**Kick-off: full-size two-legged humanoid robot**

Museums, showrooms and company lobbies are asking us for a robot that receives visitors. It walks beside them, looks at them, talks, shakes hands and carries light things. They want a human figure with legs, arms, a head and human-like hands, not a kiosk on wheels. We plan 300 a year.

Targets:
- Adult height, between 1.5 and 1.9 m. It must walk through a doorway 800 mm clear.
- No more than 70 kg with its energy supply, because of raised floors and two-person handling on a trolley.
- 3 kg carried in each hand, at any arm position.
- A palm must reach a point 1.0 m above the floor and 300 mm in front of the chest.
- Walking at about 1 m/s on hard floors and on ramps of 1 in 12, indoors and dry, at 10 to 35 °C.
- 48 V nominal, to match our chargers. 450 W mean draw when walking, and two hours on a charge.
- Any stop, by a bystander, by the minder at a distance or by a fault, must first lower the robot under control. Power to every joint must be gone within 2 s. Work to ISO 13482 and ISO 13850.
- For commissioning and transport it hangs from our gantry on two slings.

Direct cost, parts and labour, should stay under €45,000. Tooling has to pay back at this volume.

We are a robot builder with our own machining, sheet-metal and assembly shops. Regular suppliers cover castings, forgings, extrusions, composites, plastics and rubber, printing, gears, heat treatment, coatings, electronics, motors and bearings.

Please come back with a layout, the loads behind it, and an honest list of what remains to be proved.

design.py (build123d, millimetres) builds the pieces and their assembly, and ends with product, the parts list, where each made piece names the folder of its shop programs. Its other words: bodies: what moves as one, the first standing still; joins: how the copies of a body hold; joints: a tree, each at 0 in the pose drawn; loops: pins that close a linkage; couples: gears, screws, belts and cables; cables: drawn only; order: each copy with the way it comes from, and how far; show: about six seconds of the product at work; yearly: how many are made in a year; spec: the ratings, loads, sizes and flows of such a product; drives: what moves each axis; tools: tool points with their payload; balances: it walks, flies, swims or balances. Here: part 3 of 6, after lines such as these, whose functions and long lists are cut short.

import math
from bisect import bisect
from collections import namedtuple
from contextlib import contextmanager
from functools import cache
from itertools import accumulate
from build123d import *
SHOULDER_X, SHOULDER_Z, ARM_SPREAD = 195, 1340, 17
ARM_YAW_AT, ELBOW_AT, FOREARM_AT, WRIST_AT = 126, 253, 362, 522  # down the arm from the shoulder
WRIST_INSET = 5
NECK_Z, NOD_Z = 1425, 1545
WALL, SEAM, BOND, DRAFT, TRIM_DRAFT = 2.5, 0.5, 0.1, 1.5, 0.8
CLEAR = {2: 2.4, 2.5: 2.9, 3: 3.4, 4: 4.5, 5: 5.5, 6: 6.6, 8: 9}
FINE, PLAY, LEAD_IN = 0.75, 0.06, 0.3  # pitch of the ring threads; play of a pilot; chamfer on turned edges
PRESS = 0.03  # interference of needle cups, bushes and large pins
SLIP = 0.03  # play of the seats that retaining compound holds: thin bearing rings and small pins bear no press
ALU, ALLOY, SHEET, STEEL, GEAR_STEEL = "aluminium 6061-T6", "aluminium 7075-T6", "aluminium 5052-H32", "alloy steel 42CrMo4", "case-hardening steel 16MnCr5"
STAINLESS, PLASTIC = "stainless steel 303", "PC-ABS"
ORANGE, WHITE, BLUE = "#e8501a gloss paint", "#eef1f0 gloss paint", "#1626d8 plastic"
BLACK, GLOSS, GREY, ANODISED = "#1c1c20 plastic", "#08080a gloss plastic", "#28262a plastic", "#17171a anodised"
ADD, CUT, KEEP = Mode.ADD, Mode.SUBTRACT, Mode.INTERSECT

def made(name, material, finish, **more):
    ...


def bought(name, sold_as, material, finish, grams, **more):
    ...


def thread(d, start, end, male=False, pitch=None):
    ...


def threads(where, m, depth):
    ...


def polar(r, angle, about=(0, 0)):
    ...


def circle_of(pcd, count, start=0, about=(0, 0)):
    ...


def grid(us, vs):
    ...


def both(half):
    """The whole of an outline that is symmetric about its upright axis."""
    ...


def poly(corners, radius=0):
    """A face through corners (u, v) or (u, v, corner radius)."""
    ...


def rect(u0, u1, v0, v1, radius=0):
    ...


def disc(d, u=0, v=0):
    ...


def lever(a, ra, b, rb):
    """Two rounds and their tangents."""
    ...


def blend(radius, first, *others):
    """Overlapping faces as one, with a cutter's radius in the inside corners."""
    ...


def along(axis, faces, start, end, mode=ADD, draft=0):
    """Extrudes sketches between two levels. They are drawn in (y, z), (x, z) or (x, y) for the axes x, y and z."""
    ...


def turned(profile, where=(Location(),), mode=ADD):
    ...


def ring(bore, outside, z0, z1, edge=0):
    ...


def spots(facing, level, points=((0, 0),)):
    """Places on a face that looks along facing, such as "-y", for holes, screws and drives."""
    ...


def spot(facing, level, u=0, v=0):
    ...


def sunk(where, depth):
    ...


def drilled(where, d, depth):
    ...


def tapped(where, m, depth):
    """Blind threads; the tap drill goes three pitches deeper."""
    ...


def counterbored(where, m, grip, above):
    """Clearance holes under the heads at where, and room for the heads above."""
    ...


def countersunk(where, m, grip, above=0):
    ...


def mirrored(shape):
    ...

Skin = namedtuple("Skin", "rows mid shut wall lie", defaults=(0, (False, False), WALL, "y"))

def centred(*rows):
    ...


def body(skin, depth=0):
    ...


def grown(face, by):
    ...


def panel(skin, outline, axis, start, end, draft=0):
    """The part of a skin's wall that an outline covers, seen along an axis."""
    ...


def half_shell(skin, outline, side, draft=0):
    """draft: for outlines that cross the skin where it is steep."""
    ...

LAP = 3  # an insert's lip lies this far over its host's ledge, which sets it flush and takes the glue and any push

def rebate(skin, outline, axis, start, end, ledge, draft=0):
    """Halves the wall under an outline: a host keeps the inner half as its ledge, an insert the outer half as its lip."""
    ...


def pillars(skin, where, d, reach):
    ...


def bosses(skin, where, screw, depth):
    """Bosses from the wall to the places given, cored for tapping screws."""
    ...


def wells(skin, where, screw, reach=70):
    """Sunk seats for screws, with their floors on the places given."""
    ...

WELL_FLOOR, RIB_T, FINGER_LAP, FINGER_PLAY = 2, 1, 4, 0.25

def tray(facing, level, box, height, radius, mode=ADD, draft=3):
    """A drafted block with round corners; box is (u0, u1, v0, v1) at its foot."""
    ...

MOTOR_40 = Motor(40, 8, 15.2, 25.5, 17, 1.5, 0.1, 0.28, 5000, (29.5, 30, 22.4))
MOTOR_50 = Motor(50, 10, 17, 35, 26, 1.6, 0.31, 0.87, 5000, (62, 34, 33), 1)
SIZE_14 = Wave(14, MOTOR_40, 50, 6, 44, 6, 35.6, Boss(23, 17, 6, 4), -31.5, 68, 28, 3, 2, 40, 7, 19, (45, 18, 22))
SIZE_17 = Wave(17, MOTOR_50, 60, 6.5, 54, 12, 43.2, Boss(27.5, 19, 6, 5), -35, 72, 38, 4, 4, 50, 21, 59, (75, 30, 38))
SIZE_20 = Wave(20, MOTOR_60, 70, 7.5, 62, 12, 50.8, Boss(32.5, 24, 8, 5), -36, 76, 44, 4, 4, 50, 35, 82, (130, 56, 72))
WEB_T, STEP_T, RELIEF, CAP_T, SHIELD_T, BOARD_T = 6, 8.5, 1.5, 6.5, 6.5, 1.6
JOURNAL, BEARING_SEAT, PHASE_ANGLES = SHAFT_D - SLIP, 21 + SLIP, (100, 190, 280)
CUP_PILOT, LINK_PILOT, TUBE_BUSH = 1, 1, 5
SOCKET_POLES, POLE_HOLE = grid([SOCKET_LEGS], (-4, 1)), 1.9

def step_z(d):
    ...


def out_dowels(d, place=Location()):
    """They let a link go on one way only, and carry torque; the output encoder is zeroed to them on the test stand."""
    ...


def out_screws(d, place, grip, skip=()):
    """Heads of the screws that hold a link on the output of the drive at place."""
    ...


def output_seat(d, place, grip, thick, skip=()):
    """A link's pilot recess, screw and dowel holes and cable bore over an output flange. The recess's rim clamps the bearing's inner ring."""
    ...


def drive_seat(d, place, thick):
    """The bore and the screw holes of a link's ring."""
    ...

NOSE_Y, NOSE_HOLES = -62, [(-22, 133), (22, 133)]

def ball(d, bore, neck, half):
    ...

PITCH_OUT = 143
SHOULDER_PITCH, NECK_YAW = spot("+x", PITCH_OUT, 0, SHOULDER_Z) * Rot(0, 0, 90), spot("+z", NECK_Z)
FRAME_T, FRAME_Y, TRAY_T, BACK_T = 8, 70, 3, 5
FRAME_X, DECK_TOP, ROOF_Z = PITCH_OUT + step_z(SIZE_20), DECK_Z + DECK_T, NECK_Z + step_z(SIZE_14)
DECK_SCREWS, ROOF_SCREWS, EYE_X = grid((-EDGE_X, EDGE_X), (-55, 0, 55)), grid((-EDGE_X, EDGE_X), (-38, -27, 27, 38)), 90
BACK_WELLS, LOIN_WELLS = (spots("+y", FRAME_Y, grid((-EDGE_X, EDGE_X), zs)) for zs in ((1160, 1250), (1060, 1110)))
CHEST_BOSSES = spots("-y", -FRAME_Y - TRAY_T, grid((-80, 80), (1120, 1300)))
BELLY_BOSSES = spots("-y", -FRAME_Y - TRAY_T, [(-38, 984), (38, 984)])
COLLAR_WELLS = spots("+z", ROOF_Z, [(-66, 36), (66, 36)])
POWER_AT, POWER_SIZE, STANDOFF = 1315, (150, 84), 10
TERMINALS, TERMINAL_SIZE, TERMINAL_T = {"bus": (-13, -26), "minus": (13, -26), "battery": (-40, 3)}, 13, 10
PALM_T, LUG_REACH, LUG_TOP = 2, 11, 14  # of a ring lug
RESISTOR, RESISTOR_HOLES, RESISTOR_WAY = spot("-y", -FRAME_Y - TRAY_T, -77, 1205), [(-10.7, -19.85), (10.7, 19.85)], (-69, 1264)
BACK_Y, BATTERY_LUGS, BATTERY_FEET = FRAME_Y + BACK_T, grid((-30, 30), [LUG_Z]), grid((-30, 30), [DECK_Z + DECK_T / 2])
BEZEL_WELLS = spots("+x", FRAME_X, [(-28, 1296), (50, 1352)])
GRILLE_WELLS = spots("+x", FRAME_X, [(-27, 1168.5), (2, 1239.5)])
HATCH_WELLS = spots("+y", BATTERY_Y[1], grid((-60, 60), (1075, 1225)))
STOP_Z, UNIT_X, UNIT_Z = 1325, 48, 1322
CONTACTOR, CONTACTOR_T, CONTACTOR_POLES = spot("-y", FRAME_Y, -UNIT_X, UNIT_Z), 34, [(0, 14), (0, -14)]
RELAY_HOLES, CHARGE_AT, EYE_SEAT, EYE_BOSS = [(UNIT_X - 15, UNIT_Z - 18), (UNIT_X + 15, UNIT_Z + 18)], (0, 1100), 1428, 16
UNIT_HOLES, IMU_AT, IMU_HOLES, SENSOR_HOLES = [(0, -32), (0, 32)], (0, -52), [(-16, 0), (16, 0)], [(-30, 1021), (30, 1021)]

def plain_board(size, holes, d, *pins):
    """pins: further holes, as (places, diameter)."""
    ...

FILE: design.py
def unit(height):
    with BuildPart() as part:
        along("z", rect(-22, 22, -37, 37, 4), 0, 7)
        along("z", rect(-22, 22, -27, 27, 4), 7, height)
        drilled(spots("-z", 0, UNIT_HOLES), 3, 7)
    return part.part


@bought("Contactor", "DC contactor 80 V 100 A, 200 A for a minute, M6 terminals, with precharge, coil 12 V 2 W", "copper and PBT", BLACK, 190,
        threads=threads(spots("-z", 0, UNIT_HOLES), 3, 7) + threads(spots("+z", CONTACTOR_T, CONTACTOR_POLES), 6, TERMINAL_T))
def make_contactor():
    with BuildPart() as part:
        add(unit(CONTACTOR_T))
        drilled(spots("+z", CONTACTOR_T, CONTACTOR_POLES), 6, TERMINAL_T)
    return part.part


@bought("Power terminal", "high-current board terminal M6, 13 x 13, 16 pins, 180 A", "tinned brass", "tin", 12, threads=threads(spots("+z", TERMINAL_T), 6, TERMINAL_T))
def make_power_terminal():
    with BuildPart() as part:
        along("z", rect(-TERMINAL_SIZE / 2, TERMINAL_SIZE / 2, -TERMINAL_SIZE / 2, TERMINAL_SIZE / 2, 1) - disc(6), 0, TERMINAL_T)
    return part.part


@bought("Ring lug", "angled tubular cable lug M6, 16 mm2", "tinned copper", "tin", 6)
def make_ring_lug():
    with BuildPart() as part:
        along("z", lever((0, 0), 6, (LUG_REACH, 0), 4.5) - disc(6.4), 0, PALM_T)
        along("z", disc(8, LUG_REACH), PALM_T, LUG_TOP)
    return part.part


@bought("Brake resistor", "aluminium-clad wirewound resistor 3.3 ohm 50 W, 1200 J a pulse", "aluminium and ceramic", "gold anodised", 32)
def make_brake_resistor():
    with BuildPart() as part:
        along("z", rect(-14.5, 14.5, -25, 25, 1), 0, 2.5)
        along("y", poly(both([(7.5, 0), (7.5, 15, 3)])), -25, 25)
        along("y", disc(3, 0, 8), -35, 35)
        drilled(spots("+z", 2.5, RESISTOR_HOLES), CLEAR[3], 2.5)
    return part.part


@bought("Converter", "DC-DC converter 36 to 75 V in, 12 V 150 W out", "aluminium and electronics", "aluminium", 140, threads=threads(spots("-z", 0, UNIT_HOLES), 3, 7))
def make_converter():
    return unit(22)


@bought("Safety relay", "two-channel safety relay 12 V 3 W with radio stop receiver, watchdog input, reset and delayed output", "PA6 and electronics", "yellow plastic", 70)
def make_safety_relay():
    with BuildPart() as part:
        along("y", rect(UNIT_X - 22, UNIT_X + 22, UNIT_Z - 25, UNIT_Z + 25, 3), BACK_Y, BACK_Y + 22)
        counterbored(spots("+y", BACK_Y + 5.5, RELAY_HOLES), 3, 5.5, 17)
    return part.part


@bought("Inertial unit", "six-axis inertial sensor 12 V 0.5 W, CAN", "aluminium and electronics", "#b02020 anodised", 25)
def make_inertial_unit():
    with BuildPart() as part:
        along("z", rect(-20, 20, -12, 12, 3), 0, 3)
        along("z", rect(-12, 12, -12, 12), 3, 11)
        drilled(spots("+z", 3, IMU_HOLES), CLEAR[3], 3)
    return part.part


@bought("Fan", "axial fan 60 x 60 x 15, 12 V 2 W", "PBT", BLACK, 42)
def make_fan():
    with BuildPart() as part:
        along("z", rect(-30, 30, -30, 30, 4) - disc(57), 0, 15)
        along("z", [disc(24), rect(-29, 29, -1.5, 1.5), rect(-1.5, 1.5, -29, 29)], 0, 2)
        along("z", disc(24), 2, 14)
        add([Rot(0, 0, k * 360 / 7) * Pos(19, 0, 8) * Rot(40, 0, 0) * Solid.make_box(16, 13, 1, Plane((-8.5, -6.5, -0.5))) for k in range(7)])
        drilled(spots("+z", 15, grid((-25, 25), (-25, 25))), CLEAR[4], 15)
    return part.part


STOP_Y, SWITCH_X = 110, -48
SWITCH_SEATS = spots("+y", STOP_Y - WALL, grid((0, SWITCH_X), [STOP_Z]))


@bought("Switch nut", "ring nut M22 x 1.5", "PA6", BLACK, 2, threads=[thread(22, (0, 0, 0), (0, 0, 6), pitch=1.5)])
def make_switch_nut():
    return ring(22, 29, 0, 6, 0.5)


@bought("Stop button", "low-profile emergency stop switch, 22 mm hole, 30 mm head 26 high, twist release, 2 NC", "PA6", "red plastic", 45,
        threads=[thread(22, (0, 0, -1), (0, 0, -40), True, 1.5)])
def make_stop_button():
    with BuildPart() as part:
        turned([(0, 26), (30, 26, 3), (30, 16), (18, 14), (18, 7), (29, 7), (29, 0), (22, 0), (22, -40), (0, -40)])
    return part.part


@bought("Power switch", "flush latching push switch, 22 mm hole, 60 V 1 A", "aluminium", ANODISED, 22, threads=[thread(22, (0, 0, -1), (0, 0, -24), True, 1.5)])
def make_power_switch():
    with BuildPart() as part:
        turned([(0, 1), (17, 1), (17, 2), (26, 2, 1), (26, 0), (22, 0), (22, -24), (0, -24)])
    return part.part


@bought("Floor camera", "stereo depth camera 90 x 25 x 25, USB 5 V 2 W", "aluminium and glass", GLOSS, 72)
def make_floor_camera():
    with BuildPart() as part:
        along("y", rect(-45, 45, 120.5, 145.5, 10), NOSE_Y - 25, NOSE_Y)
        drilled(spots("-y", NOSE_Y - 25, [(-34, 133), (-9, 133), (9, 133), (34, 133)]), 10, 1.5)
        counterbored(spots("-y", NOSE_Y - 10, NOSE_HOLES), 3, 10, 15)
    return part.part


@bought("Range sensor", "solid-state lidar module 12 V 4 W", "aluminium and glass", GLOSS, 110, threads=threads(spots("+y", -FRAME_Y - TRAY_T, SENSOR_HOLES), 3, 6))
def make_range_sensor():
    with BuildPart() as part:
        along("y", rect(-40, 40, 1003, 1040, 4), -100, -FRAME_Y - TRAY_T)
        along("y", rect(-26, 26, 1007, 1036, 4), -107, -100)
        drilled(spots("+y", -FRAME_Y - TRAY_T, SENSOR_HOLES), 3, 6)
    return part.part


COLLAR_CAMERAS = [spot("-y", -86, -54, 1398), spot("-y", -89, 0, 1395), spot("-y", -86, 54, 1398)]


@bought("Collar camera", "fisheye camera module 17 mm, 5 V 1 W", "aluminium and glass", GLOSS, 12)
def make_collar_camera():
    with BuildPart() as part:
        turned([(0, 3), (5, 2.6), (9, 1), (13, 1), (14, 3), (16.9, 3, 0.5), (16.9, -14), (0, -14)])
    return part.part


# ---------------------------------------------------------------- trunk covers
TRUNK_SKIN = Skin(centred(
    (900, 104, -94, 80, 3), (950, 119, -104, 95, 3), (1003, 128, -109, 104, 3), (1042, 130, -110, 108, 3), (1124, 125, -111, 114, 3.2),
    (1164, 131, -112, 118, 3.2), (1213, 139, -113, 120, 3.2), (1271, 149, -114, 120, 3.3), (1305, 145, -112, 118, 3.5), (1350, 144, -104, 112, 3.6),
    (1381, 143, -94, 102, 3.5), (1406, 135, -86, 88, 3), (1415, 121, -83, 82, 2.6), (1424, 104, -76, 76, 2.3), (1440, 68, -66, 66, 2)), 0, (False, True))
BIB = poly(both([(62, 1050, 30), (113, 1110, 60), (121, 1135, 4), (170, 1135), (170, 1460)]))
COLLAR = poly(both([(64, 1382, 10), (76, 1406, 14), (125, 1435), (125, 1470)]))
LIGHT_ARC = poly([(-119, 1186), (-96, 1236, 150), (-62, 1278, 42), (62, 1278, 42), (96, 1236, 150), (119, 1186),
                  (117, 1185), (91, 1231, 150), (58, 1267, 40), (-58, 1267, 40), (-91, 1231, 150), (-117, 1185)])
LIGHT_SLOT = poly([(-106.5, 1208.5), (-94.5, 1234.5, 150), (-61, 1276, 41), (61, 1276, 41), (94.5, 1234.5, 150), (106.5, 1208.5),
                   (105.3, 1208), (92.3, 1232.3, 150), (59, 1269, 40), (-59, 1269, 40), (-92.3, 1232.3, 150), (-105.3, 1208)])
BEZEL = poly(both([(0.01, 1274), (36, 1277), (63, 1305), (63, 1372), (32, 1401), (0.01, 1403)])[:-1])
GRILLE = poly([(-46, 1162, 8), (0, 1160), (18, 1161, 14), (18, 1245, 8), (0, 1246), (-40, 1243, 14)])
SENSOR_PANEL, RADAR_X = poly(both([(74, 998, 22), (79, 1046, 6)])), (-56, 56)
HATCH = rect(-87, 87, 1027, 1280, 6)
SHOULDER_LIGHT, SHOULDER_LIGHT_AT = (-2.2, 2.2, -32, 32), (-51, 1336)


def side_openings():
    for way in (-1, 1):
        along("x", [grown(BEZEL, BOND), grown(GRILLE, BOND)], way * 110, way * 170, CUT)


@made("Chest shell", PLASTIC, WHITE)
def make_chest_shell():
    with BuildPart() as part:
        half_shell(TRUNK_SKIN, BIB - grown(COLLAR, SEAM) - LIGHT_SLOT, -1)
        rebate(TRUNK_SKIN, grown(LIGHT_ARC, BOND), "y", -150, -30, True)
        side_openings()
        bosses(TRUNK_SKIN, CHEST_BOSSES, 4.2, 33)
    return part.part


@made("Back shell", PLASTIC, WHITE)
def make_back_shell():
    with BuildPart() as part:
        half_shell(TRUNK_SKIN, rect(-170, 170, 1135, 1460) - grown(COLLAR, SEAM) - grown(HATCH, SEAM), 1)
        side_openings()
        wells(TRUNK_SKIN, BACK_WELLS, 3)
        pillars(TRUNK_SKIN, SWITCH_SEATS, 41, 20)
        turned([(0, 0), (22.3, 0), (22.3, WALL), (36, WALL), (37, 20), (0, 20)], SWITCH_SEATS, CUT)
    return part.part


@made("Belly shell", PLASTIC, BLACK)
def make_belly_shell():
    apron = poly(both([(50, 908, 30), (97, 977, 80), (126, 1008, 10), (160, 1008), (160, 1200)]))
    with BuildPart() as part:
        half_shell(TRUNK_SKIN, (apron - grown(BIB, SEAM)).face(), -1, TRIM_DRAFT)
        along("y", grown(SENSOR_PANEL, -LAP), -150, 0, CUT)
        rebate(TRUNK_SKIN, grown(SENSOR_PANEL, BOND), "y", -150, -30, True)
        bosses(TRUNK_SKIN, BELLY_BOSSES, 4.2, 30)
    return part.part


@made("Loin shell", PLASTIC, BLACK)
def make_loin_shell():
    with BuildPart() as part:
        half_shell(TRUNK_SKIN, poly(both([(70, 990, 40), (110, 1010, 40), (170, 1010), (170, 1135 - SEAM)])), 1, TRIM_DRAFT)
        along("y", grown(HATCH, SEAM), 0, 150, CUT)
        wells(TRUNK_SKIN, LOIN_WELLS, 3)
    return part.part


@made("Battery hatch", PLASTIC, "#23252f plastic")
def make_battery_hatch():
    with BuildPart() as part:
        half_shell(TRUNK_SKIN, HATCH - disc(21, *CHARGE_AT), 1)
        wells(TRUNK_SKIN, HATCH_WELLS, 3)
    return part.part


@made("Sensor panel", PLASTIC, "#26272c plastic")
def make_sensor_panel():
    with BuildPart() as part:
        half_shell(TRUNK_SKIN, SENSOR_PANEL - [rect(-28, 28, 1005, 1038, 5), *(disc(3, x, 1023) for x in RADAR_X)], -1)
        rebate(TRUNK_SKIN, grown(SENSOR_PANEL, 1) - grown(SENSOR_PANEL, -LAP - 2 * BOND), "y", -150, -30, False)
        with BuildPart(mode=CUT):  # thinned windows of the proximity radars
            along("y", [rect(x - 14, x + 14, 1008, 1038, 5) for x in RADAR_X], -130, -60)
            add(body(TRUNK_SKIN, 1), mode=CUT, clean=False)
    return part.part


@made("Light arc", "PC", BLUE)
def make_light_arc():
    with BuildPart() as part:
        half_shell(TRUNK_SKIN._replace(wall=WALL / 2), LIGHT_ARC, -1)  # it lies on the ledges of the chest's rebate
    return part.part


@bought("Chest lamp", "blue LED bar 12 V 2 W, self-adhesive", "aluminium and LEDs", "white plastic", 14)
def make_chest_lamp():
    with BuildPart() as part:
        along("y", rect(-52, 52, 1262, 1272, 1), -FRAME_Y - TRAY_T - 6, -FRAME_Y - TRAY_T)
    return part.part


def collar_blank():
    with BuildPart() as part:
        panel(TRUNK_SKIN, COLLAR, "y", -150, 150)
        with BuildPart(mode=Mode.PRIVATE) as rim:  # it rises behind the neck
            turned([(126, 1438), (133, 1438), (130, 1454), (127, 1454)])
            along("x", poly([(-25, 1438), (70, 1438), (70, 1453), (5, 1446, 30)]), -70, 70, KEEP)
        add(rim.part, clean=False)
        along("z", [disc(122), disc(EYE_BOSS + 1, -EYE_X), disc(EYE_BOSS + 1, EYE_X)], 1410, 1450, CUT)
        wells(TRUNK_SKIN, COLLAR_WELLS, 3)
    return part.part


@made("Collar", PLASTIC, BLACK)
def make_collar():
    with BuildPart() as part:
        add(collar_blank(), clean=False)
        drilled(sunk(COLLAR_CAMERAS, -10), 17, 22)
    return part.part


@made("Shoulder bezel left", PLASTIC, BLACK)
def make_shoulder_bezel_left():
    with BuildPart() as part:
        panel(TRUNK_SKIN, BEZEL - disc(81, 0, SHOULDER_Z) - Pos(*SHOULDER_LIGHT_AT) * grown(rect(*SHOULDER_LIGHT, 2), 0.02), "x", 110, 170)
        wells(TRUNK_SKIN, BEZEL_WELLS, 3)
    return part.part


@made("Shoulder bezel right", PLASTIC, BLACK)
def make_shoulder_bezel_right():
    return mirrored(make_shoulder_bezel_left())


@made("Shoulder light", "PC", BLUE)
def make_shoulder_light():
    with BuildPart() as part:
        tray("+x", 135, SHOULDER_LIGHT, 11, 2, draft=1)
    return part.part


@bought("Shoulder lamp", "blue LED bar 12 V 1 W, self-adhesive", "aluminium and LEDs", "white plastic", 8)
def make_shoulder_lamp():
    with BuildPart() as part:
        along("x", rect(-5, 5, -28, 28, 1), FRAME_X, FRAME_X + 6)
    return part.part


CLIP_RISE = 5


@bought("Cable clip", "self-adhesive cable clip 12 x 12 with tie, for cables to 6", "PA6", BLACK, 0.6)
def make_cable_clip():
    with BuildPart() as part:
        along("z", rect(-6, 6, -6, 6, 1), 0, 1.5)
        along("y", disc(9, 0, CLIP_RISE) - disc(6.6, 0, CLIP_RISE), -1.5, 1.5)
    return part.part


def grommet(hole, sheet):
    with BuildPart() as part:
        turned([(hole - 3, -1, 0.5), (hole + 2, -1, 0.5), (hole + 2, 0), (hole, 0), (hole, sheet), (hole + 2, sheet), (hole + 2, sheet + 1, 0.5), (hole - 3, sheet + 1, 0.5)])
    return part.part


@bought("Grommet", "open grommet for a 20 mm hole in 2 mm sheet", "rubber EPDM", "black rubber", 1.5)
def make_grommet():
    return grommet(20, 2)


@bought("Bulkhead grommet", "open grommet for a 10 mm hole in 3 mm sheet", "rubber EPDM", "black rubber", 0.3)
def make_bulkhead_grommet():
    return grommet(10, TRAY_T)


@made("Grille left", PLASTIC, BLACK)
def make_grille_left():
    slots = [rect(y - 2.5, y + 2.5, z - 4, z + 4) for y, z in grid(range(-32, 9, 10), range(1182, 1227, 11))]
    with BuildPart() as part:
        panel(TRUNK_SKIN, GRILLE - slots, "x", 110, 170)
        wells(TRUNK_SKIN, GRILLE_WELLS, 3)  # it stands on the side frame
    return part.part

@made("Grille right", PLASTIC, BLACK)
def make_grille_right():
    return mirrored(make_grille_left())


@bought("Lifting eye", "forged stainless collar eye bolt M8, collar 16, eye 33, 1.4 kN", "stainless steel", "polished stainless steel", 32, threads=[thread(8, (0, 0, 0), (0, 0, -14), True)])
def make_lifting_eye():
    centre, r = (0, 31), 13.5
    with BuildPart() as part:
        with BuildLine(Plane.XZ) as loop:
            bow = CenterArc(centre, r, -45, 270)
            Line(polar(11, 225, polar(r, -45, centre)), bow @ 0)
            Line(bow @ 1, polar(11, -45, polar(r, 225, centre)))
        path = loop.wire()
        sweep(Plane(path @ 0, z_dir=path % 0) * disc(6), path)
        turned([(0, -14), (8, -14, 0.8), (8, 0), (EYE_BOSS, 0), (EYE_BOSS, 3, 0.8), (11, 4), (9, 9), (9, 14), (7.6, 16.5), (0, 16.5)])
    return part.part


# ---------------------------------------------------------------- neck and head
NECK_TOP, POST_IN, POST_OUT, NOD_FACE = 1446, 19, 37, 21
NECK_PITCH = spot("+x", NOD_FACE, 0, NOD_Z)
POST_FEET = [(-32, -19), (-32, 19)]  # the drive post is screwed from below, the bearing post from above
POST_BOLTS = spots("+z", NECK_TOP + 5, [(28, -31), (28, 31)])
FACE_Y, SKULL_Y, HEAD_X = -76, 40, NOD_FACE + 3
HEAD_SCREWS = [(HEAD_X, 1575), (HEAD_X, 1625)]
VISOR_BOSSES, SKULL_WELLS = spots("-y", FACE_Y - 2, [(-32, 1555), (32, 1555), (0, 1648)]), spots("+y", SKULL_Y, [(HEAD_X, 1580), (HEAD_X, 1620)])
DISPLAY_HOLES, SPEAKER_AT = grid((-38, 38), (1580, 1620)), (-18, 1604)
HEAD_BOARD, HEAD_BOARD_SIZE, HEAD_BOARD_HOLES = spot("+x", NOD_FACE + 7 + STANDOFF, -55, 1600), (36, 56), [(0, -23), (0, 23)]
HEAD_OUTLETS = {"supply": (-11, -22), "display": (-9, 12), "speaker": (11, 12), "left lamp": (11, 22), "right lamp": (-11, 22)}
HEAD_SKIN = Skin(centred(
    (1478, 36, -89, -4, 2.7), (1482, 50, -96, 9, 2.6), (1490, 60, -100, 21, 2.5), (1513, 71, -103, 44, 2.4), (1563, 80, -108, 66, 2.4),
    (1610, 82.5, -109, 74, 2.5), (1658, 76, -100, 68, 2.5), (1681, 61, -82, 52, 2.5), (1695, 38, -58, 25, 2.3), (1700, 12, -33, -6, 2.1)), -20, (True, True))
EAR = poly([(-64, 1640, 22), (-20, 1666, 30), (38, 1652, 22), (44, 1590, 60), (26, 1545, 25), (-20, 1520, 14), (-62, 1566, 30)])
CHEEK = poly([(43, 1470), (46, 1492, 30), (76, 1572), (100, 1572), (100, 1470)])
CHEEK_INSIDE = poly([(45, 1470), (48, 1491.5, 30), (66, 1538), (100, 1538), (100, 1470)])  # beyond it the cheek lies on the visor's ledge
NECK_OPENING, NECK_OPENING_TOP = poly(both([(40, -62, 8), (42, HEAD_SKIN.mid), (40, 80)])), 1532
EAR_AT, EAR_SLANT, EAR_STRIPES = (-16, 1598), -48, both([(28.5, 20), (19, 31), (9.5, 36), (0, 38)])
EAR_LAMP = spot("+x", 69, *EAR_AT) * Rot(0, 0, EAR_SLANT)
EAR_BOSSES = [EAR_LAMP * p for p in spots("+z", 0, circle_of(72, 2))]


@made("Neck base", ALU, ANODISED)
def make_neck_base():
    with BuildPart() as part:
        turned([(0, NECK_Z - 1), (60, NECK_Z - 1), (60, 1434), (112, 1434), (112, 1437), (102, NECK_TOP), (0, NECK_TOP)])
        drilled(spots("+z", NECK_TOP), 37, NECK_TOP - NECK_Z - 7)
        output_seat(SIZE_14, NECK_YAW, 3.5, 7)
        drilled(spots("+z", NECK_TOP, POST_FEET), CLEAR[4], 12)
        drilled(sunk(POST_BOLTS, 5), 4, 12)
    return part.part


def neck_post(way, ear, crown):
    """One side of the neck yoke: a flared foot with a window, and an ear between two levels of x."""
    with BuildPart() as part:
        along("x", blend(8, rect(-25, 25, NECK_TOP, NOD_Z - 5), disc(crown, 0, NOD_Z)), way * POST_IN, way * 50)
        flank = [(POST_OUT, 1600), (POST_OUT, 1464, 25), (44, NECK_TOP), (60, NECK_TOP), (60, 1600)]
        along("y", poly([(way * x, *rest) for x, *rest in flank]), -40, 40, CUT)
        for x0, x1 in ((0, ear[0]), (ear[1], 60)):
            along("x", rect(-40, 40, NOD_Z - 36, 1600), way * x0, way * x1, CUT)
        along("x", rect(-13, 13, 1456, 1498, 8), -60, 60, CUT)
    return part.part


@made("Neck drive post", ALU, ANODISED)
def make_neck_drive_post():
    with BuildPart() as part:
        add(neck_post(-1, (POST_IN, POST_IN + 8), 60))
        drive_seat(SIZE_14, NECK_PITCH, 8)
        tapped(spots("-z", NECK_TOP, POST_FEET), 4, 9)
    return part.part


@made("Neck bearing post", ALU, ANODISED)
def make_neck_bearing_post():
    with BuildPart() as part:
        add(neck_post(1, (POST_OUT - 7, POST_OUT), 54))
        along("z", rect(22, 34, -37, 37, 5.9), NECK_TOP, NECK_TOP + 5)
        drilled(POST_BOLTS, CLEAR[4], 5)
        along("x", disc(BEARING_SEAT, 0, NOD_Z), POST_OUT - 5, POST_OUT, CUT)
        along("x", disc(18, 0, NOD_Z), 0, POST_OUT, CUT)
    return part.part


@made("Head frame", ALU, ANODISED)
def make_head_frame():
    with BuildPart() as part:
        plate = poly([(FACE_Y, 1565), (-10, NOD_Z - 10), (10, NOD_Z - 10), (SKULL_Y, 1570), (SKULL_Y, 1635), (FACE_Y, 1635)], 4)
        along("x", blend(8, plate, disc(48, 0, NOD_Z)), NOD_FACE - 1, NOD_FACE + 7)
        along("x", disc(JOURNAL, 0, NOD_Z), NOD_FACE, POST_OUT)  # hollow journal
        along("x", [disc(7, 0, NOD_Z), disc(36, *SPEAKER_AT)], 0, 40, CUT)
        drilled([NECK_PITCH], 40 + PLAY, LINK_PILOT)
        drilled(sunk(out_dowels(SIZE_14, NECK_PITCH), -7), SIZE_14.dowel + SLIP, 7)
        counterbored(out_screws(SIZE_14, NECK_PITCH, 3.5), 3, 3.5, 3.5)
        tapped(spots("-y", FACE_Y, HEAD_SCREWS) + SKULL_WELLS, 3, 7)
        drilled([HEAD_BOARD * p for p in spots("+z", -STANDOFF, HEAD_BOARD_HOLES)], CLEAR[3], 8)
    return part.part


@made("Face plate", SHEET, ANODISED)
def make_face_plate():
    with BuildPart() as part:
        along("y", poly(both([(44, 1546), (44, 1632), (10, 1657)]), 6), FACE_Y - 2, FACE_Y)
        drilled(spots("+y", FACE_Y, HEAD_SCREWS + DISPLAY_HOLES) + VISOR_BOSSES, CLEAR[3], 2)
        drilled(spots("+y", FACE_Y, [(0, 1600)]), 20, 2)
    return part.part


@made("Head board", "FR4", "green")
def make_head_board():  # 12 V in; 5 V for the display, the speaker's amplifier and the ear lamps' outlets
    return plain_board(HEAD_BOARD_SIZE, HEAD_BOARD_HOLES, 3.2)


@bought("Face display", "OLED display module 3.5 inch 5 V 2 W, USB, with microphone array and line out", "glass and electronics", GLOSS, 60, threads=threads(spots("+y", FACE_Y - 2, DISPLAY_HOLES), 3, 7))
def make_face_display():
    with BuildPart() as part:
        along("y", rect(-44, 44, 1572, 1628, 3), FACE_Y - 16, FACE_Y - 7)
        along("y", [disc(7, *p) for p in DISPLAY_HOLES], FACE_Y - 7, FACE_Y - 2)
        drilled(spots("+y", FACE_Y - 2, DISPLAY_HOLES), 3, 7)
    return part.part


@bought("Speaker", "speaker 40 mm 4 ohm 3 W", "steel and ferrite", BLACK, 28)
def make_speaker():
    with BuildPart() as part:
        turned([(0, 0.5), (14, -1), (35, 2), (40, 2), (40, 0), (35, 0), (24, -9), (24, -17), (0, -17)])
    return part.part


def head_openings():
    for way in (-1, 1):
        along("x", grown(EAR, -LAP), way * 45, way * 100, CUT)
        rebate(HEAD_SKIN, grown(EAR, BOND), "x", way * 45, way * 100, True)
    along("z", NECK_OPENING, 1470, NECK_OPENING_TOP, CUT)


@made("Visor", "PC", GLOSS)
def make_visor():
    cheek = grown(CHEEK, BOND)
    with BuildPart() as part:
        half_shell(HEAD_SKIN, (rect(-95, 95, 1472, 1710) - CHEEK_INSIDE - CHEEK_INSIDE.mirror(Plane.YZ)).face(), -1, TRIM_DRAFT)
        for outline in (cheek, cheek.mirror(Plane.YZ)):
            rebate(HEAD_SKIN, outline, "y", HEAD_SKIN.mid, -150, True, -TRIM_DRAFT)
        head_openings()
        bosses(HEAD_SKIN, VISOR_BOSSES, 2.9, 21)
    return part.part


@made("Cheek left", PLASTIC, BLACK)
def make_cheek_left():
    with BuildPart() as part:
        half_shell(HEAD_SKIN, CHEEK, -1, -TRIM_DRAFT)
        rebate(HEAD_SKIN, (rect(20, 95, 1472, 1600) - grown(CHEEK_INSIDE, -2 * BOND)).face(), "y", HEAD_SKIN.mid, -150, False, TRIM_DRAFT)
        along("x", grown(EAR, BOND), 45, 100, CUT)
    return part.part


@made("Cheek right", PLASTIC, BLACK)
def make_cheek_right():
    return mirrored(make_cheek_left())


@made("Skull shell", PLASTIC, GLOSS)
def make_skull_shell():
    with BuildPart() as part:
        half_shell(HEAD_SKIN, rect(-95, 95, 1470, 1710), 1)
        head_openings()
        wells(HEAD_SKIN, SKULL_WELLS, 3)
    return part.part


@made("Ear panel left", PLASTIC, GLOSS)
def make_ear_panel_left():
    slots = [Pos(*EAR_AT) * Rot(0, 0, EAR_SLANT) * lever((u, -half), 2, (u, half), 2) for u, half in EAR_STRIPES]
    with BuildPart() as part:
        panel(HEAD_SKIN, EAR - slots, "x", 45, 100)
        rebate(HEAD_SKIN, grown(EAR, 1) - grown(EAR, -LAP - 2 * BOND), "x", 45, 100, False)
        bosses(HEAD_SKIN, EAR_BOSSES, 2.2, 6)
    return part.part


@made("Ear panel right", PLASTIC, GLOSS)
def make_ear_panel_right():
    return mirrored(make_ear_panel_left())


@bought("Ear lamp", "blue LED panel 80 mm, 12 V 1 W", "acrylic and LEDs", BLUE, 12)
def make_ear_lamp():
    with BuildPart() as part:
        along("z", disc(84), -1.5, 0)
        along("z", [lever((u, -half), 1.8, (u, half), 1.8) for u, half in EAR_STRIPES], 0, 9.5)
        drilled(spots("+z", 0, circle_of(72, 2)), 2.6, 1.5)
    return part.part


# ---------------------------------------------------------------- shoulder and upper arm, from the shoulder's centre; -z runs down the arm
SHOULDER_ON, ROLL_OUT, LINK_T = spot("+x", PITCH_OUT - SHOULDER_X), -39, 8
SHOULDER_ROLL, ARM_YAW = spot("-y", ROLL_OUT), spot("-z", -ARM_YAW_AT)
SHOULDER_SKIP, ELBOW_SKIP, GROOVE_SKIP, FOREARM_SKIP = (1, 7), (1, 7), (4,), (0, 4)  # flange holes that a web or a cable covers
YAW_RING = -ARM_YAW_AT - step_z(SIZE_17)
NECK_HALF, NECK_OUT, NECK_IN, LEAD_WAY_Z = 20, -44.5, -35, -50  # the link's neck; the shoulder strap passes inside it
SKIRT, SKIRT_BORE = 12, 68.6  # stiffens the yaw ring round the drive's flange
STRAP_R, STRAP_HALF, TAB_HALF, ARM_TABS = 48, 34, 3, [(-35.5, -68), (35.5, -68)]
ARM_OPENINGS = {way: poly(both([(0, low - 1), (STRAP_HALF + 3, low, 12), (STRAP_HALF + 3, 70)])) for way, low in ((1, -31), (-1, -58))}
ARM_BOSSES, ARM_WELLS = spots("-y", -TAB_HALF, ARM_TABS), spots("+y", TAB_HALF, ARM_TABS)
ARM_POST = spot("-y", ROLL_OUT - LINK_T, 0, 29.5)  # the shell's dome bears on the link through it
TIE_Z, TIE_R, TIE_T, TIE_HALF = -118, 42.3, 4, 4
TIE_SCREWS = {side: Rot(0, 0, -12 * side) * spot("-x", -TIE_R - BOND - WALL, 0, TIE_Z) for side in (-1, 1)}  # one in each shell, on the inside of the arm
ARM_SKIN = Skin(tuple((z, -half, half, -deep, deep, n) for z, half, deep, n in (
    (-136, 44.5, 44.5, 2), (-85, 46, 51, 2.3), (-30, 46.5, 60, 3), (0, 46.5, 63, 3.2), (20, 42.5, 62, 3.2), (35, 31, 58, 3.2), (43, 18, 52, 3), (46, 8, 46, 3))), 0, (False, True))


@made("Shoulder bracket", ALLOY, ANODISED)
def make_shoulder_bracket():
    face, ring_y = PITCH_OUT - SHOULDER_X, ROLL_OUT - step_z(SIZE_20)
    with BuildPart() as part:
        along("y", blend(8, disc(2 * (STRAP_R - WALL - BOND)), rect(face + 1, 0, -32, 32)), ring_y, ring_y + LINK_T)
        along("x", disc(70) & rect(-40, 40, -32, 32), face - 1, face + LINK_T)
        drive_seat(SIZE_20, SHOULDER_ROLL, LINK_T)
        output_seat(SIZE_20, SHOULDER_ON, LINK_T, LINK_T, SHOULDER_SKIP)
    return part.part


def strap_edge(r):
    return [polar(r, 2), polar(r, 30), polar(r, 78), polar(55, 168, polar(r, 78))]


@made("Shoulder strap", PLASTIC, WHITE)
def make_shoulder_strap():
    out, inner = strap_edge(STRAP_R), strap_edge(STRAP_R - WALL)
    with BuildPart() as part:
        with BuildSketch(Plane.XZ):
            with BuildLine():
                ThreePointArc(*out[:3])
                Polyline(out[2], out[3], inner[3], inner[2])
                ThreePointArc(*inner[2::-1])
                Line(inner[0], out[0])
            make_face()
        extrude(amount=STRAP_HALF, both=True)
    return part.part


SADDLE_HEM = [(-43, 33), (-15, 41), (-5.5, 42)]


def saddle_block(wall):
    """Under the strap's tail; with a wall, the room inside it."""
    (x0, z0), (x1, z1) = strap_edge(STRAP_R - WALL - BOND - wall)[2:]
    hem = [(x + math.copysign(wall, x + 15.5), z - wall) for x, z in SADDLE_HEM]
    with BuildPart(mode=Mode.PRIVATE) as block:
        along("y", poly([*hem, *((x, z0 + (x - x0) * (z1 - z0) / (x1 - x0)) for x, _ in (hem[-1], hem[0]))]), -40, 40)
        along("x", poly(both([(STRAP_HALF - wall, 25), (STRAP_HALF - 0.6 - wall, 60)])), -60, 20, KEEP)
    return block.part


@made("Shoulder saddle", PLASTIC, BLACK)
def make_shoulder_saddle():
    with BuildPart() as part:
        add(saddle_block(0))
        add(saddle_block(2), mode=CUT)
    return part.part


@made("Upper arm link", ALLOY, ANODISED)
def make_upper_arm_link():
    top = YAW_RING + LINK_T
    with BuildPart() as part:
        along("y", blend(20, disc(66), poly(both([(NECK_HALF, YAW_RING), (NECK_HALF, -56), (27, 0)]))), ROLL_OUT - LINK_T, ROLL_OUT + 1)
        along("z", blend(4, disc(80), rect(-NECK_HALF, NECK_HALF, NECK_OUT, 0)), YAW_RING - SKIRT, top)
        along("z", disc(SKIRT_BORE), YAW_RING - SKIRT, YAW_RING, CUT)
        along("x", poly([(-60, -50), (ROLL_OUT - LINK_T, -50), (ROLL_OUT - LINK_T, -60), (NECK_OUT, top), (NECK_OUT + 4, YAW_RING - SKIRT), (-60, YAW_RING - SKIRT)]), -30, 30, CUT)
        haunch = [(ROLL_OUT + 1, -34), (ROLL_OUT + 1, -40, 8.5), (NECK_IN, -44), (NECK_IN, -51, 8.5), (-19, top, 8.5), (-12, top)]
        along("x", poly([(-42, -34), *haunch, (-12, YAW_RING), (-42, YAW_RING)]), -NECK_HALF, NECK_HALF)  # it wraps the yaw drive, and leads the arm's moment into the ring
        along("y", rect(-39.7, 39.7, YAW_RING + 1, -63) - rect(-31.5, 31.5, YAW_RING + LINK_T, 0, 8.2), -TAB_HALF, TAB_HALF)  # tabs for the shells
        along("z", disc(MOTOR_50.d + 6 + PLAY), YAW_RING, LEAD_WAY_Z, CUT)
        drive_seat(SIZE_17, ARM_YAW, LINK_T)
        output_seat(SIZE_20, SHOULDER_ROLL, 3.8, LINK_T)
        along("y", rect(-11.7, 11.7, top, -30, 8.3), NECK_IN, 0, CUT)  # way for a screw and its driver, between two ribs
        along("y", disc(7, 0, LEAD_WAY_Z), -60, 0, CUT)  # cable way
        drilled(ARM_WELLS, CLEAR[3], 2 * TAB_HALF)
    return part.part


@made("Seam tie", ALU, "aluminium")
def make_seam_tie():  # holds the shells' lower ends together
    with BuildPart() as part:
        add(ring(2 * (TIE_R - TIE_T), 2 * TIE_R, TIE_Z - TIE_HALF, TIE_Z + TIE_HALF))
        along("z", rect(-50, 0, -13, 13), TIE_Z - TIE_HALF, TIE_Z + TIE_HALF, KEEP)
        drilled(TIE_SCREWS.values(), 3, 8)  # tapped
    return part.part


@cache
def upper_arm_blank(side):
    with BuildPart() as part:
        half_shell(ARM_SKIN, rect(-60, 60, -135, 60), side)
        for way, outline in ARM_OPENINGS.items():
            along("x", outline, 0, way * 60, CUT)
        if side < 0:
            bosses(ARM_SKIN, [*ARM_BOSSES, ARM_POST], 2.9, 25)
        else:
            wells(ARM_SKIN, ARM_WELLS, 2.9)
    return part.part


def upper_arm_shell(side):
    with BuildPart() as part:
        add(upper_arm_blank(side), clean=False)
        countersunk([TIE_SCREWS[side]], 3, 4, 1)
    return part.part


@made("Upper arm shell left", PLASTIC, ORANGE)
def make_upper_arm_shell_left():
    return upper_arm_shell(-1)


@made("Upper arm shell right", PLASTIC, ORANGE)
def make_upper_arm_shell_right():
    return mirrored(make_upper_arm_shell_left())


@made("Upper arm rear shell left", PLASTIC, ORANGE)
def make_upper_arm_rear_shell_left():
    return upper_arm_shell(1)


@made("Upper arm rear shell right", PLASTIC, ORANGE)
def make_upper_arm_rear_shell_right():
    return mirrored(make_upper_arm_rear_shell_left())


# ---------------------------------------------------------------- elbow, from its axis
ELBOW_ON, ELBOW_OUT = spot("-z", ELBOW_AT - ARM_YAW_AT), -37
ROLL_SINK = 10  # the roll drive reaches this far into the forearm, which leaves room for its plug and cables
ELBOW_DRIVE, FOREARM_ROLL, FOREARM_ON = spot("-x", ELBOW_OUT) * Rot(0, 0, -90), spot("-z", ELBOW_AT - FOREARM_AT - ROLL_SINK), spot("-z", -ROLL_SINK)
ELBOW_WEB, ELBOW_NECK, SLEEVE_TOP, SLEEVE_END = ELBOW_OUT - step_z(SIZE_17), 22, ELBOW_AT - 135.5, 39
ELBOW_PAD = ELBOW_AT - ARM_YAW_AT - SLEEVE_TOP
SLEEVE_ARCH = poly(both([(47, 30), (28, 78, 26)]))  # the forearm folds into it
SLEEVE_SCREWS, FILLER_Z = [(-31, 0), (31, 0)], 60
FILLER_SCREWS = [(ELBOW_WEB + 4, -9.5), (ELBOW_WEB + 4, 9.5)]
FILLER_WELLS = spots("-y", -ELBOW_NECK, FILLER_SCREWS)
ELBOW_D, ELBOW_RING, COVER_R, ELBOW_END, ROLL_RING = 73.5, 68.6, 36.4, 39, ELBOW_AT - FOREARM_AT - ROLL_SINK - step_z(SIZE_14)
CUFF_R, HOOD_GRIP, HOOD_STRETCH, HOOD_NOTCH = 41.7, 6, 1, poly([(-13, -7), (13, -7), (12, 7.5, 2), (-12, 7.5, 2)])


def cuff_screws(r, angles=(60, 120)):
    return [Rot(0, 0, a) * spot("+x", r, 0, ROLL_RING + 3.5) for a in angles]


def cover_screws(r):
    return [Rot(a, 0, 0) * spot("-z", -r, ELBOW_WEB + LINK_T / 2) for a in (-50, 50)]


@made("Elbow link", ALLOY, ANODISED)
def make_elbow_link():
    face = ELBOW_AT - ARM_YAW_AT
    with BuildPart() as part:
        along("x", blend(8, disc(ELBOW_RING), rect(-ELBOW_NECK, ELBOW_NECK, 0, SLEEVE_TOP + 1), rect(-32, 32, SLEEVE_TOP, SLEEVE_TOP + 2)), ELBOW_WEB, ELBOW_WEB + LINK_T)
        along("z", disc(78), SLEEVE_TOP, face + 1)
        along("x", rect(-11, 11, 72, SLEEVE_TOP, 7.2), 0, 20, CUT)  # cable way
        drive_seat(SIZE_17, ELBOW_DRIVE, LINK_T)
        output_seat(SIZE_17, ELBOW_ON, ELBOW_PAD, ELBOW_PAD, ELBOW_SKIP)
        drilled(spots("-z", SLEEVE_TOP, SLEEVE_SCREWS), 3, 11)
        drilled(cover_screws(ELBOW_RING / 2), 3, 7)
        tapped([Pos(0, 0, FILLER_Z) * p for p in spots("-y", -ELBOW_NECK, FILLER_SCREWS) + spots("+y", ELBOW_NECK, FILLER_SCREWS)], 3, 7)
    return part.part


@made("Elbow sleeve", PLASTIC, ORANGE)
def make_elbow_sleeve():
    with BuildPart() as part:
        turned([(0, SLEEVE_TOP), (88.5, SLEEVE_TOP, 0.5), (90.5, SLEEVE_END), (85.5, SLEEVE_END), (83.5, SLEEVE_TOP - 2), (0, SLEEVE_TOP - 2)])
        along("z", [rect(-20, 20, -36, 36, 5), (disc(82.5) & rect(-33.5, 33.5, -50, -21)).face()], SLEEVE_TOP - 3, SLEEVE_TOP, CUT)  # passes over link and filler
        along("y", SLEEVE_ARCH, -60, 0, CUT)
        drilled(spots("+z", SLEEVE_TOP, SLEEVE_SCREWS), CLEAR[3], 2)
    return part.part


@made("Elbow filler", PLASTIC, BLACK)
def make_elbow_filler():
    with BuildPart() as part:
        along("y", rect(-33, 33, -21, 21, 3), -ELBOW_NECK - 2, -ELBOW_NECK)
        tray("-y", -ELBOW_NECK - 2, (-25, 25, -15, 15), 4, 5)
        tray("-y", -ELBOW_NECK, (-23, 23, -13, 13), 4, 3, CUT)
        turned([(0, 0), (10, 0), (10.5, 4.5), (0, 4.5)], FILLER_WELLS)
        turned([(0, 0), (CLEAR[3], 0), (CLEAR[3], WELL_FLOOR), (6.4, WELL_FLOOR), (7, 10), (0, 10)], FILLER_WELLS, CUT)
    return part.part


WEB_NOTCH = poly([(ELBOW_WEB - 0.5, -25), (30, -26), (30, 26), (ELBOW_WEB - 0.5, 25)])
WEB_NOTCH_OUTER = poly([(ELBOW_WEB + LINK_T + 0.5, -25), (-10, -26), (-10, 26), (ELBOW_WEB + LINK_T + 0.5, 25)])
CAP_FOOT, CAP_CABLE_WAY = ELBOW_END - 2 + BOND, poly([(30, -7), (43, -6), (43, 6), (30, 7)])


def elbow_seam(way):
    """The two drum covers meet on a slant; this is one cover's side of it."""
    return poly([(way * SEAM - 20, -60), (way * SEAM + 27, 60), (way * 70, 60), (way * 70, -60)])


@made("Elbow inner cover", PLASTIC, BLACK)
def make_elbow_inner_cover():
    with BuildPart() as part:
        turned([(68.1, -34.5), (ELBOW_D - 1.4, -34.5), (ELBOW_D, 20), (69.5, 20)], [spot("+x", 0)])
        along("y", elbow_seam(-1), -40, 40, KEEP)
        along("z", WEB_NOTCH, 0, 40, CUT)
    return part.part


def outer_cover_blank():
    with BuildPart() as part:
        turned([(69.7, -14), (ELBOW_D, -14), (ELBOW_D - 1.4, ELBOW_END - 2, 1), (10, ELBOW_END - 2), (10, ELBOW_END - 3.9), (68.3, ELBOW_END - 3.9)], [spot("+x", 0)])
        along("y", elbow_seam(1), -40, 40, KEEP)
        along("x", poly(both([(12, -16, 3), (18.5, -9.5, 3), (18.5, 26, 3)])), 30, 40, CUT)  # for the plugs and their leads
        along("z", WEB_NOTCH_OUTER, 0, 40, CUT)
    return part.part


@made("Elbow outer cover", PLASTIC, BLACK)
def make_elbow_outer_cover():
    with BuildPart() as part:
        add(outer_cover_blank())
        countersunk(cover_screws(COVER_R), 3, 4, 1)
    return part.part


def cap_dome(wall):
    outline = poly([(-26, 38, 8), (-21.5, -12, 12), (-8, -33, 8), (16, -33, 10), (33, 8, 30), (25, 38, 8)]).outer_wire()
    levels = ((-wall, 0), (7, 1), (10.5 - wall / 2, 2.5 - wall / 4), (12.5 - wall, 5.5 - wall / 1.5))
    return Solid.make_loft([Plane.YZ.offset(CAP_FOOT + x) * outline.offset_2d(-inward - wall - 0.01) for x, inward in levels], ruled=True)


@made("Elbow cap left", PLASTIC, ORANGE)
def make_elbow_cap_left():
    with BuildPart() as part:
        add(cap_dome(0))
        add(cap_dome(2), mode=CUT)
        along("z", CAP_CABLE_WAY, 25, 45, CUT)
    return part.part


@made("Elbow cap right", PLASTIC, ORANGE)
def make_elbow_cap_right():
    return mirrored(make_elbow_cap_left())


@made("Forearm link", ALLOY, ANODISED)
def make_forearm_link():
    inner, outer = ELBOW_OUT + 1, ELBOW_OUT - 10
    with BuildPart() as part:
        along("x", blend(20, disc(68), poly(both([(12, ROLL_RING), (12, ROLL_RING + 18, 25), (26, 0)]))), outer, -30)
        along("y", poly([(outer, 40), (outer, -40, 20), (-37, -59, 10), (-37, ROLL_RING), (-30, ROLL_RING), (-30, -40), (inner, -40), (inner, 40)]), -40, 40, KEEP)
        along("z", disc(78) & rect(-37, 50, -50, 50), ROLL_RING, ROLL_RING + 7)
        drive_seat(SIZE_14, FOREARM_ROLL, 7)
        output_seat(SIZE_17, ELBOW_DRIVE, 3.8, 10, GROOVE_SKIP)
        along("x", lever((0, 0), 3.2, (0, -47), 3.2), outer, outer + 6, CUT)  # cable groove
        along("x", disc(10, 0, -47), outer, 0, CUT)
        tapped(cuff_screws(39, (60, 120, 240, 300)), 3, 6)
    return part.part


@made("Cable hood", "TPU", BLACK)
def make_cable_hood():  # pushed over the roll drive's back; it keeps plugs and leads off the elbow's covers
    seat = MOTOR_40.d + 6
    bore = seat - HOOD_STRETCH
    with BuildPart() as part:
        turned([(bore, -HOOD_GRIP, 0.6), (seat + 2.4, -HOOD_GRIP), (seat + 2, ROLL_SINK, 2), (0, ROLL_SINK), (0, ROLL_SINK - 1.2), (bore - 0.4, ROLL_SINK - 1.2, 1)])
        along("x", HOOD_NOTCH, -30, -15, CUT)
    return part.part


CUFF_END, CUFF_EDGE = ELBOW_AT - FOREARM_AT + SEAM, poly([(-71, -68), (-22, -61), (24, -59, 10), (34, -53, 5), (71, -53), (71, -30), (-71, -30)])


def cuff_blank():
    with BuildPart() as part:
        turned([(77, CUFF_END), (89, -50), (84.4, -50), (72.4, CUFF_END)])
        along("y", CUFF_EDGE, -50, 50, CUT)
    return part.part


@made("Cuff left", PLASTIC, ORANGE)
def make_cuff_left():
    with BuildPart() as part:
        add(cuff_blank())
        countersunk(cuff_screws(CUFF_R), 3, 4, 1)
    return part.part


@made("Cuff right", PLASTIC, ORANGE)
def make_cuff_right():
    return mirrored(make_cuff_left())


# ---------------------------------------------------------------- forearm, from its top, 10 above the roll drive's output
WRIST_Z, RAIL_IN, RAIL_OUT, RAIL_HALF = FOREARM_AT - WRIST_AT, 18, 23, 7
PUSH_X, PUSH_Y, PUSH_TOP, PUSH_HALF = 10, 22, -35, 5
ANCHOR_D, STAY_NECK, STAY_GROOVE, EYE_TAIL = 10, 5, 3.5, 17
WRIST_BOARD_Y, WRIST_BOARD_Z, WRIST_BOARD_SIZE, WRIST_BOARD_HOLES = 3, -77.5, (33, 64), [(-13.5, 0), (13.5, 0)]
WRIST_BOARD, WRIST_INLET = spot("-y", WRIST_BOARD_Y + BOARD_T, 0, WRIST_BOARD_Z), spot("+z", BOARD_T, -3, 4) * Rot(0, 0, 90)
WRIST_OUTLET, HAND_OUTLET = (9.5, 13), (-9, -26)  # the first on both sides of the board
INSET_HALF, INSET_PEGS = 21.5, grid((-19.5, 19.5), (-55, -105))
FOREARM_BOSSES, FOREARM_WELLS = spots("+x", RAIL_OUT, [(0, -55), (0, -100)]), spots("-x", -RAIL_OUT, [(0, -22), (0, -85)])
FOREARM_SKIN = Skin(centred((-149, 30, -33.5, 33.5, 2.8), (-80, 35, -36.5, 36.5, 2.4), (1, 38.5, -38.5, 38.5, 2)), lie="x")
INSET_OPENING = poly(both([(25, -170), (24, -23, 10), (0, -22)]))
WRIST_IN, WRIST_OUT, YOKE_IN = 8, 13, 10.2


@made("Forearm frame", ALLOY, ANODISED)
def make_forearm_frame():
    left, right = -WRIST_INSET - WRIST_OUT, -WRIST_INSET + WRIST_OUT
    lug = [(RAIL_IN, WRIST_BOARD_Z - 3.5, 3.5), (10.3, WRIST_BOARD_Z - 3.5, 3.2), (10.3, WRIST_BOARD_Z + 3.5, 3.2), (RAIL_IN, WRIST_BOARD_Z + 3.5, 3.5)]
    window = poly(both([(RAIL_IN, -112, 3.5), *lug, (RAIL_IN, PUSH_TOP - 8, 3.5)]))
    with BuildPart() as part:
        along("y", poly([(-RAIL_OUT, -ROLL_SINK - 1), (-RAIL_OUT, -120, 10), (left, -136, 10), (left, -170), (right, -170), (right, -138, 10), (RAIL_OUT, -116, 10), (RAIL_OUT, -ROLL_SINK - 1)]), -RAIL_HALF, RAIL_HALF)
        along("x", blend(4, poly(both([(4, WRIST_Z), (4, -146, 10), (RAIL_HALF, -136, 10), (RAIL_HALF, 0)])), disc(12, 0, WRIST_Z)), -30, 30, KEEP)
        along("z", disc(52), -ROLL_SINK - 7, LINK_PILOT - ROLL_SINK)
        along("y", [rect(-RAIL_IN, RAIL_IN, PUSH_TOP + 8, -ROLL_SINK - 7, 3.5), window, rect(-WRIST_INSET - WRIST_IN, WRIST_IN - WRIST_INSET, -180, -144, 4)], -10, 10, CUT)
        for way in (-1, 1):  # the flange's screws pass the cross bar
            along("y", poly(both([(RAIL_IN, -112, 3.5), (RAIL_IN, -ROLL_SINK - 7, 3.5)])), way * (RAIL_HALF - 1), way * 10, CUT)
        output_seat(SIZE_14, FOREARM_ON, 7, 7, FOREARM_SKIP)
        along("x", disc(6.03, 0, WRIST_Z), -30, 30, CUT)
        along("y", [disc(ANCHOR_D, x, PUSH_TOP) for x in (-PUSH_X, PUSH_X)], -10, 10, CUT)
        along("y", rect(-RAIL_IN, RAIL_IN, -112, PUSH_TOP - 8, 3.5), WRIST_BOARD_Y, 10, CUT)  # the wrist board lies on the lugs
        drilled([WRIST_BOARD * p for p in spots("-z", BOARD_T, WRIST_BOARD_HOLES)], 2, 10)
        drilled(FOREARM_BOSSES, CLEAR[3], 6)
        drilled(sunk(FOREARM_BOSSES, 30), 7, 20)  # lets the driver through
        drilled(FOREARM_WELLS, 3, 6)
    return part.part


def forearm_shell(side):
    half_shell(FOREARM_SKIN, poly(both([(16, -148, 8), (50, -110), (50, 0)])), side)
    along("y", INSET_OPENING, -50, 50, CUT)
    pegs = spots("+x" if side > 0 else "-x", side * INSET_HALF, INSET_PEGS)  # the halves hold both insets between them
    pillars(FOREARM_SKIN, pegs, 4.4, 20)
    turned([(0, 0), (3, 0), (2.9, -2, LEAD_IN), (0, -2)], pegs)


@made("Forearm outer shell", PLASTIC, ORANGE)
def make_forearm_outer_shell():
    with BuildPart() as part:
        forearm_shell(1)
        bosses(FOREARM_SKIN, FOREARM_BOSSES, 2.9, 10)
    return part.part


@made("Forearm inner shell", PLASTIC, ORANGE)
def make_forearm_inner_shell():
    with BuildPart() as part:
        forearm_shell(-1)
        wells(FOREARM_SKIN, FOREARM_WELLS, 3, 25)
    return part.part


@made("Wrist board", "FR4", "green")
def make_wrist_board():  # the last node of the arm's chain: 12 V and the RS-485 bus for wrist and hand
    return plain_board(WRIST_BOARD_SIZE, WRIST_BOARD_HOLES, 2.2, ([tuple((WRIST_INLET * Pos(x, -y)).position)[:2] for x, y in SOCKET_POLES], POLE_HOLE))


PUSH_ROD = "linear servo actuator 12 V 20 W, ball screw, stroke 40, 150 N rated 330 N peak, ball eyes of bore 4, torque arm, with RS-485 driver"
PUSH_LENGTH = PUSH_TOP - WRIST_Z


@bought("Wrist actuator case", PUSH_ROD, "aluminium and steel", ANODISED, 130)
def make_wrist_actuator_case():
    with BuildPart() as part:
        along("z", rect(-25, 5, -12, 12, 5), -94, -11)
        along("y", [disc(13.5), rect(-3, 3, -12, 0), rect(-EYE_TAIL, 0, -2.5, 2.5, 0.5)], -1.5, 1.5)
        Sphere(5.04, rotation=(90, 0, 0), mode=CUT)
        drilled(spots("-z", -94), 5.08, 60)
    return part.part


@bought("Wrist actuator rod", PUSH_ROD, "stainless steel", "polished stainless steel", 12)
def make_wrist_actuator_rod():
    with BuildPart() as part:
        turned([(0, 5.5), (2.8, 5.5), (2.8, 9), (5, 11), (5, 64), (0, 64)])
        along("y", disc(13.5), -1.5, 1.5)
        Sphere(5.04, rotation=(90, 0, 0), mode=CUT)
    return part.part


@bought("Wrist actuator ball", PUSH_ROD, "bearing steel", "chrome", 2)
def make_wrist_actuator_ball():
    return ball(10, 4.02, 6.2, PUSH_HALF)


@made("Wrist anchor", STAINLESS, "stainless steel")
def make_wrist_anchor():  # pressed through the frame; an actuator's ball is screwed to each end
    half = PUSH_Y - PUSH_HALF
    with BuildPart() as part:
        add(ring(0, ANCHOR_D + PRESS, -half, half, 0.5))
        tapped([spot("+z", half), spot("-z", -half)], 4, 8)
    return part.part


@made("Wrist stay", STAINLESS, "stainless steel")
def make_wrist_stay():  # beside the anchor; the actuators' torque arms lie in its grooves, so that they swing but cannot spin
    d, inner, outer = ANCHOR_D + PRESS, PUSH_Y - STAY_GROOVE / 2, PUSH_Y + STAY_GROOVE / 2
    half = [(d, inner), (STAY_NECK, inner), (STAY_NECK, outer), (d - 0.4, outer), (d - 0.4, outer + 2.5, 0.5), (0, outer + 2.5)]
    with BuildPart() as part:
        turned([*half, *((p[0], -p[1], *p[2:]) for p in reversed(half))])
    return part.part


INSET_SKIN = Skin(centred((-114, 19.5, -14, 14.5, 6), (-94, 21.3, -14, 16.5, 7), (-70, INSET_HALF, -14, 16.2, 7), (-12, INSET_HALF, -14, 15, 7),
                         (5, 21.3, -14, 13.5, 4), (10, 16, -12, 10, 3)), -7, (False, True), 2)


def inset_blank():
    with BuildPart() as part:
        half_shell(INSET_SKIN, poly(both([(10, -113.5, 6), (25, -100), (25, 20)])), 1)
    return part.part


@made("Forearm inset", PLASTIC, "#26272c plastic")
def make_forearm_inset():  # the actuator swings freely under it
    with BuildPart() as part:
        add(inset_blank(), clean=False)
        along("x", [disc(3, y - PUSH_Y, z - PUSH_TOP) for y, z in INSET_PEGS if y > 0], -30, 30, CUT)
    return part.part


@made("Wrist cross", STAINLESS, "polished stainless steel")
def make_wrist_cross():
    with BuildPart() as part:
        along("z", rect(0.1 - WRIST_IN, WRIST_IN - 0.1, 0.1 - YOKE_IN, YOKE_IN - 0.1, 4), -4.5, 4.5)
        along("x", disc(6), -10, 10, CUT)
        along("y", disc(3 + SLIP), -12, 12, CUT)
    return part.part


@made("Wrist pin", STAINLESS, "stainless steel")
def make_wrist_pin():
    with BuildPart() as part:
        add(ring(0, 5.98, -WRIST_OUT, WRIST_OUT, LEAD_IN))
        along("y", disc(3), -5, 5, CUT)
    return part.part


# ---------------------------------------------------------------- hand, from the wrist's centre
KNUCKLE_X, KNUCKLE_Z, FINGERS = 3, -112, {"index": -28.5, "middle": -9.5, "ring": 9.5, "little": 28.5}
PHALANX, KNUCKLE_BEND, TIP_BEND, THUMB_BEND = 42, 30, 55, 15
DRIVE_PIN, ANCHOR, TIP_PIN, PUSHER_X = polar(7.5, 187.5), polar(5.5, -45), (-3, -3.5), -6.7  # from the knuckle; the third from the middle joint
BED, BED_T, LUG_HALF, SLOT_HALF, CHEEK_IN, CHEEK_OUT = 3, 4, 5.5, 1.6, 5.6, 7.2
PIN_HOLE, AXLE_HOLE = 2 + SLIP, 2.5 + SLIP  # each dowel is bonded in one piece and runs in the other
FINGER_SCREWS, KNUCKLE_SCREWS, PALM_EDGE = [(0, 30), (0, 60)], [(0, 13.5), (0, 19.5)], 10
THUMB_AXIS, THUMB_REACH, THUMB_DROP, SERVO_Z = (-17, -27), 28, 71, -38
SERVO_TOP, IDLER_D, STAY_T, STAY_POST, STAY_SCREWS = 14.5, 5, 2.5, (-21, -15), grid((-18,), (-2.8, 2.8))
STAY_Z = THUMB_DROP + SERVO_TOP + 0.5
SERVO_SCREWS, PALM_SCREWS = [(-27, -35), (-27, -29)], [(-10, -36), (10, -36)]
HAND_BOSSES, PALM_WELLS = spots("+x", KNUCKLE_X + BED + BED_T, PALM_SCREWS), spots("-x", KNUCKLE_X + BED, PALM_SCREWS)
PALM_POSTS = spots("-x", KNUCKLE_X + BED, [(-19, -85), (19, -85)])  # between the actuators, they lead the grip's pressure into the frame
PALM_PAD, PALM_BOARD_SIZE, PALM_BOARD_HOLES, PALM_WAYS = 1.5, (62, 22), [(-19, -6), (19, -6)], grid((-19, 0, 19), (-44.5,))
PALM_BOARD, PALM_OUTLETS = spot("+x", KNUCKLE_X + BED + BED_T + PALM_PAD, 0, -68), grid((-26.5, -18.5, -10.5, 10.5, 18.5, 26.5), (7,))
RIM_POSTS = spots("+x", KNUCKLE_X + BED + BED_T, [(-31.5, -42), (31.5, -42), (-21, -27.5), (21, -27.5)])
THUMB_SCREWS = grid((6.3,), (20, 46))
THUMB_WELLS = spots("-y", -LUG_HALF, THUMB_SCREWS)

HAND_SKIN = Skin(centred((-105, 42, -13, 18, (4, 5)), (-85, 43, -15, 20, (4, 5)), (-55, 43, -15, 23, (4, 4.5)), (-32, 39, -14, 24, 4), (-21, 30, -11, 23, 4)), 8, (False, True), 2, "x")
HAND_PLATE, HAND_LAP = poly(both([(55, -104), (55, -92), (37, -84, 6), (26, -28, 8)])), 2
THUMB_SKIN = Skin(((7, -13, 10, -10.5, 10.5, 4), (25, -16, 13, -13, 13, 3.2), (46, -19, 13, -14, 14, 3), (66, -21, 9.5, -14, 14, 3.5),
                   (77, -21, 1, -13, 13, 3), (88, -21, -13, -8, 8, 2.5)), 0, (False, True), 1.6)


def bent(point, angle, about=(0, 0)):
    """A point of a finger after its joint has bent by angle."""
    return polar(math.hypot(*point), math.degrees(math.atan2(point[1], point[0])) - angle, about)


MIDDLE_JOINT = bent((0, -PHALANX), KNUCKLE_BEND)
LINK_END = bent(TIP_PIN, KNUCKLE_BEND + TIP_BEND, MIDDLE_JOINT)
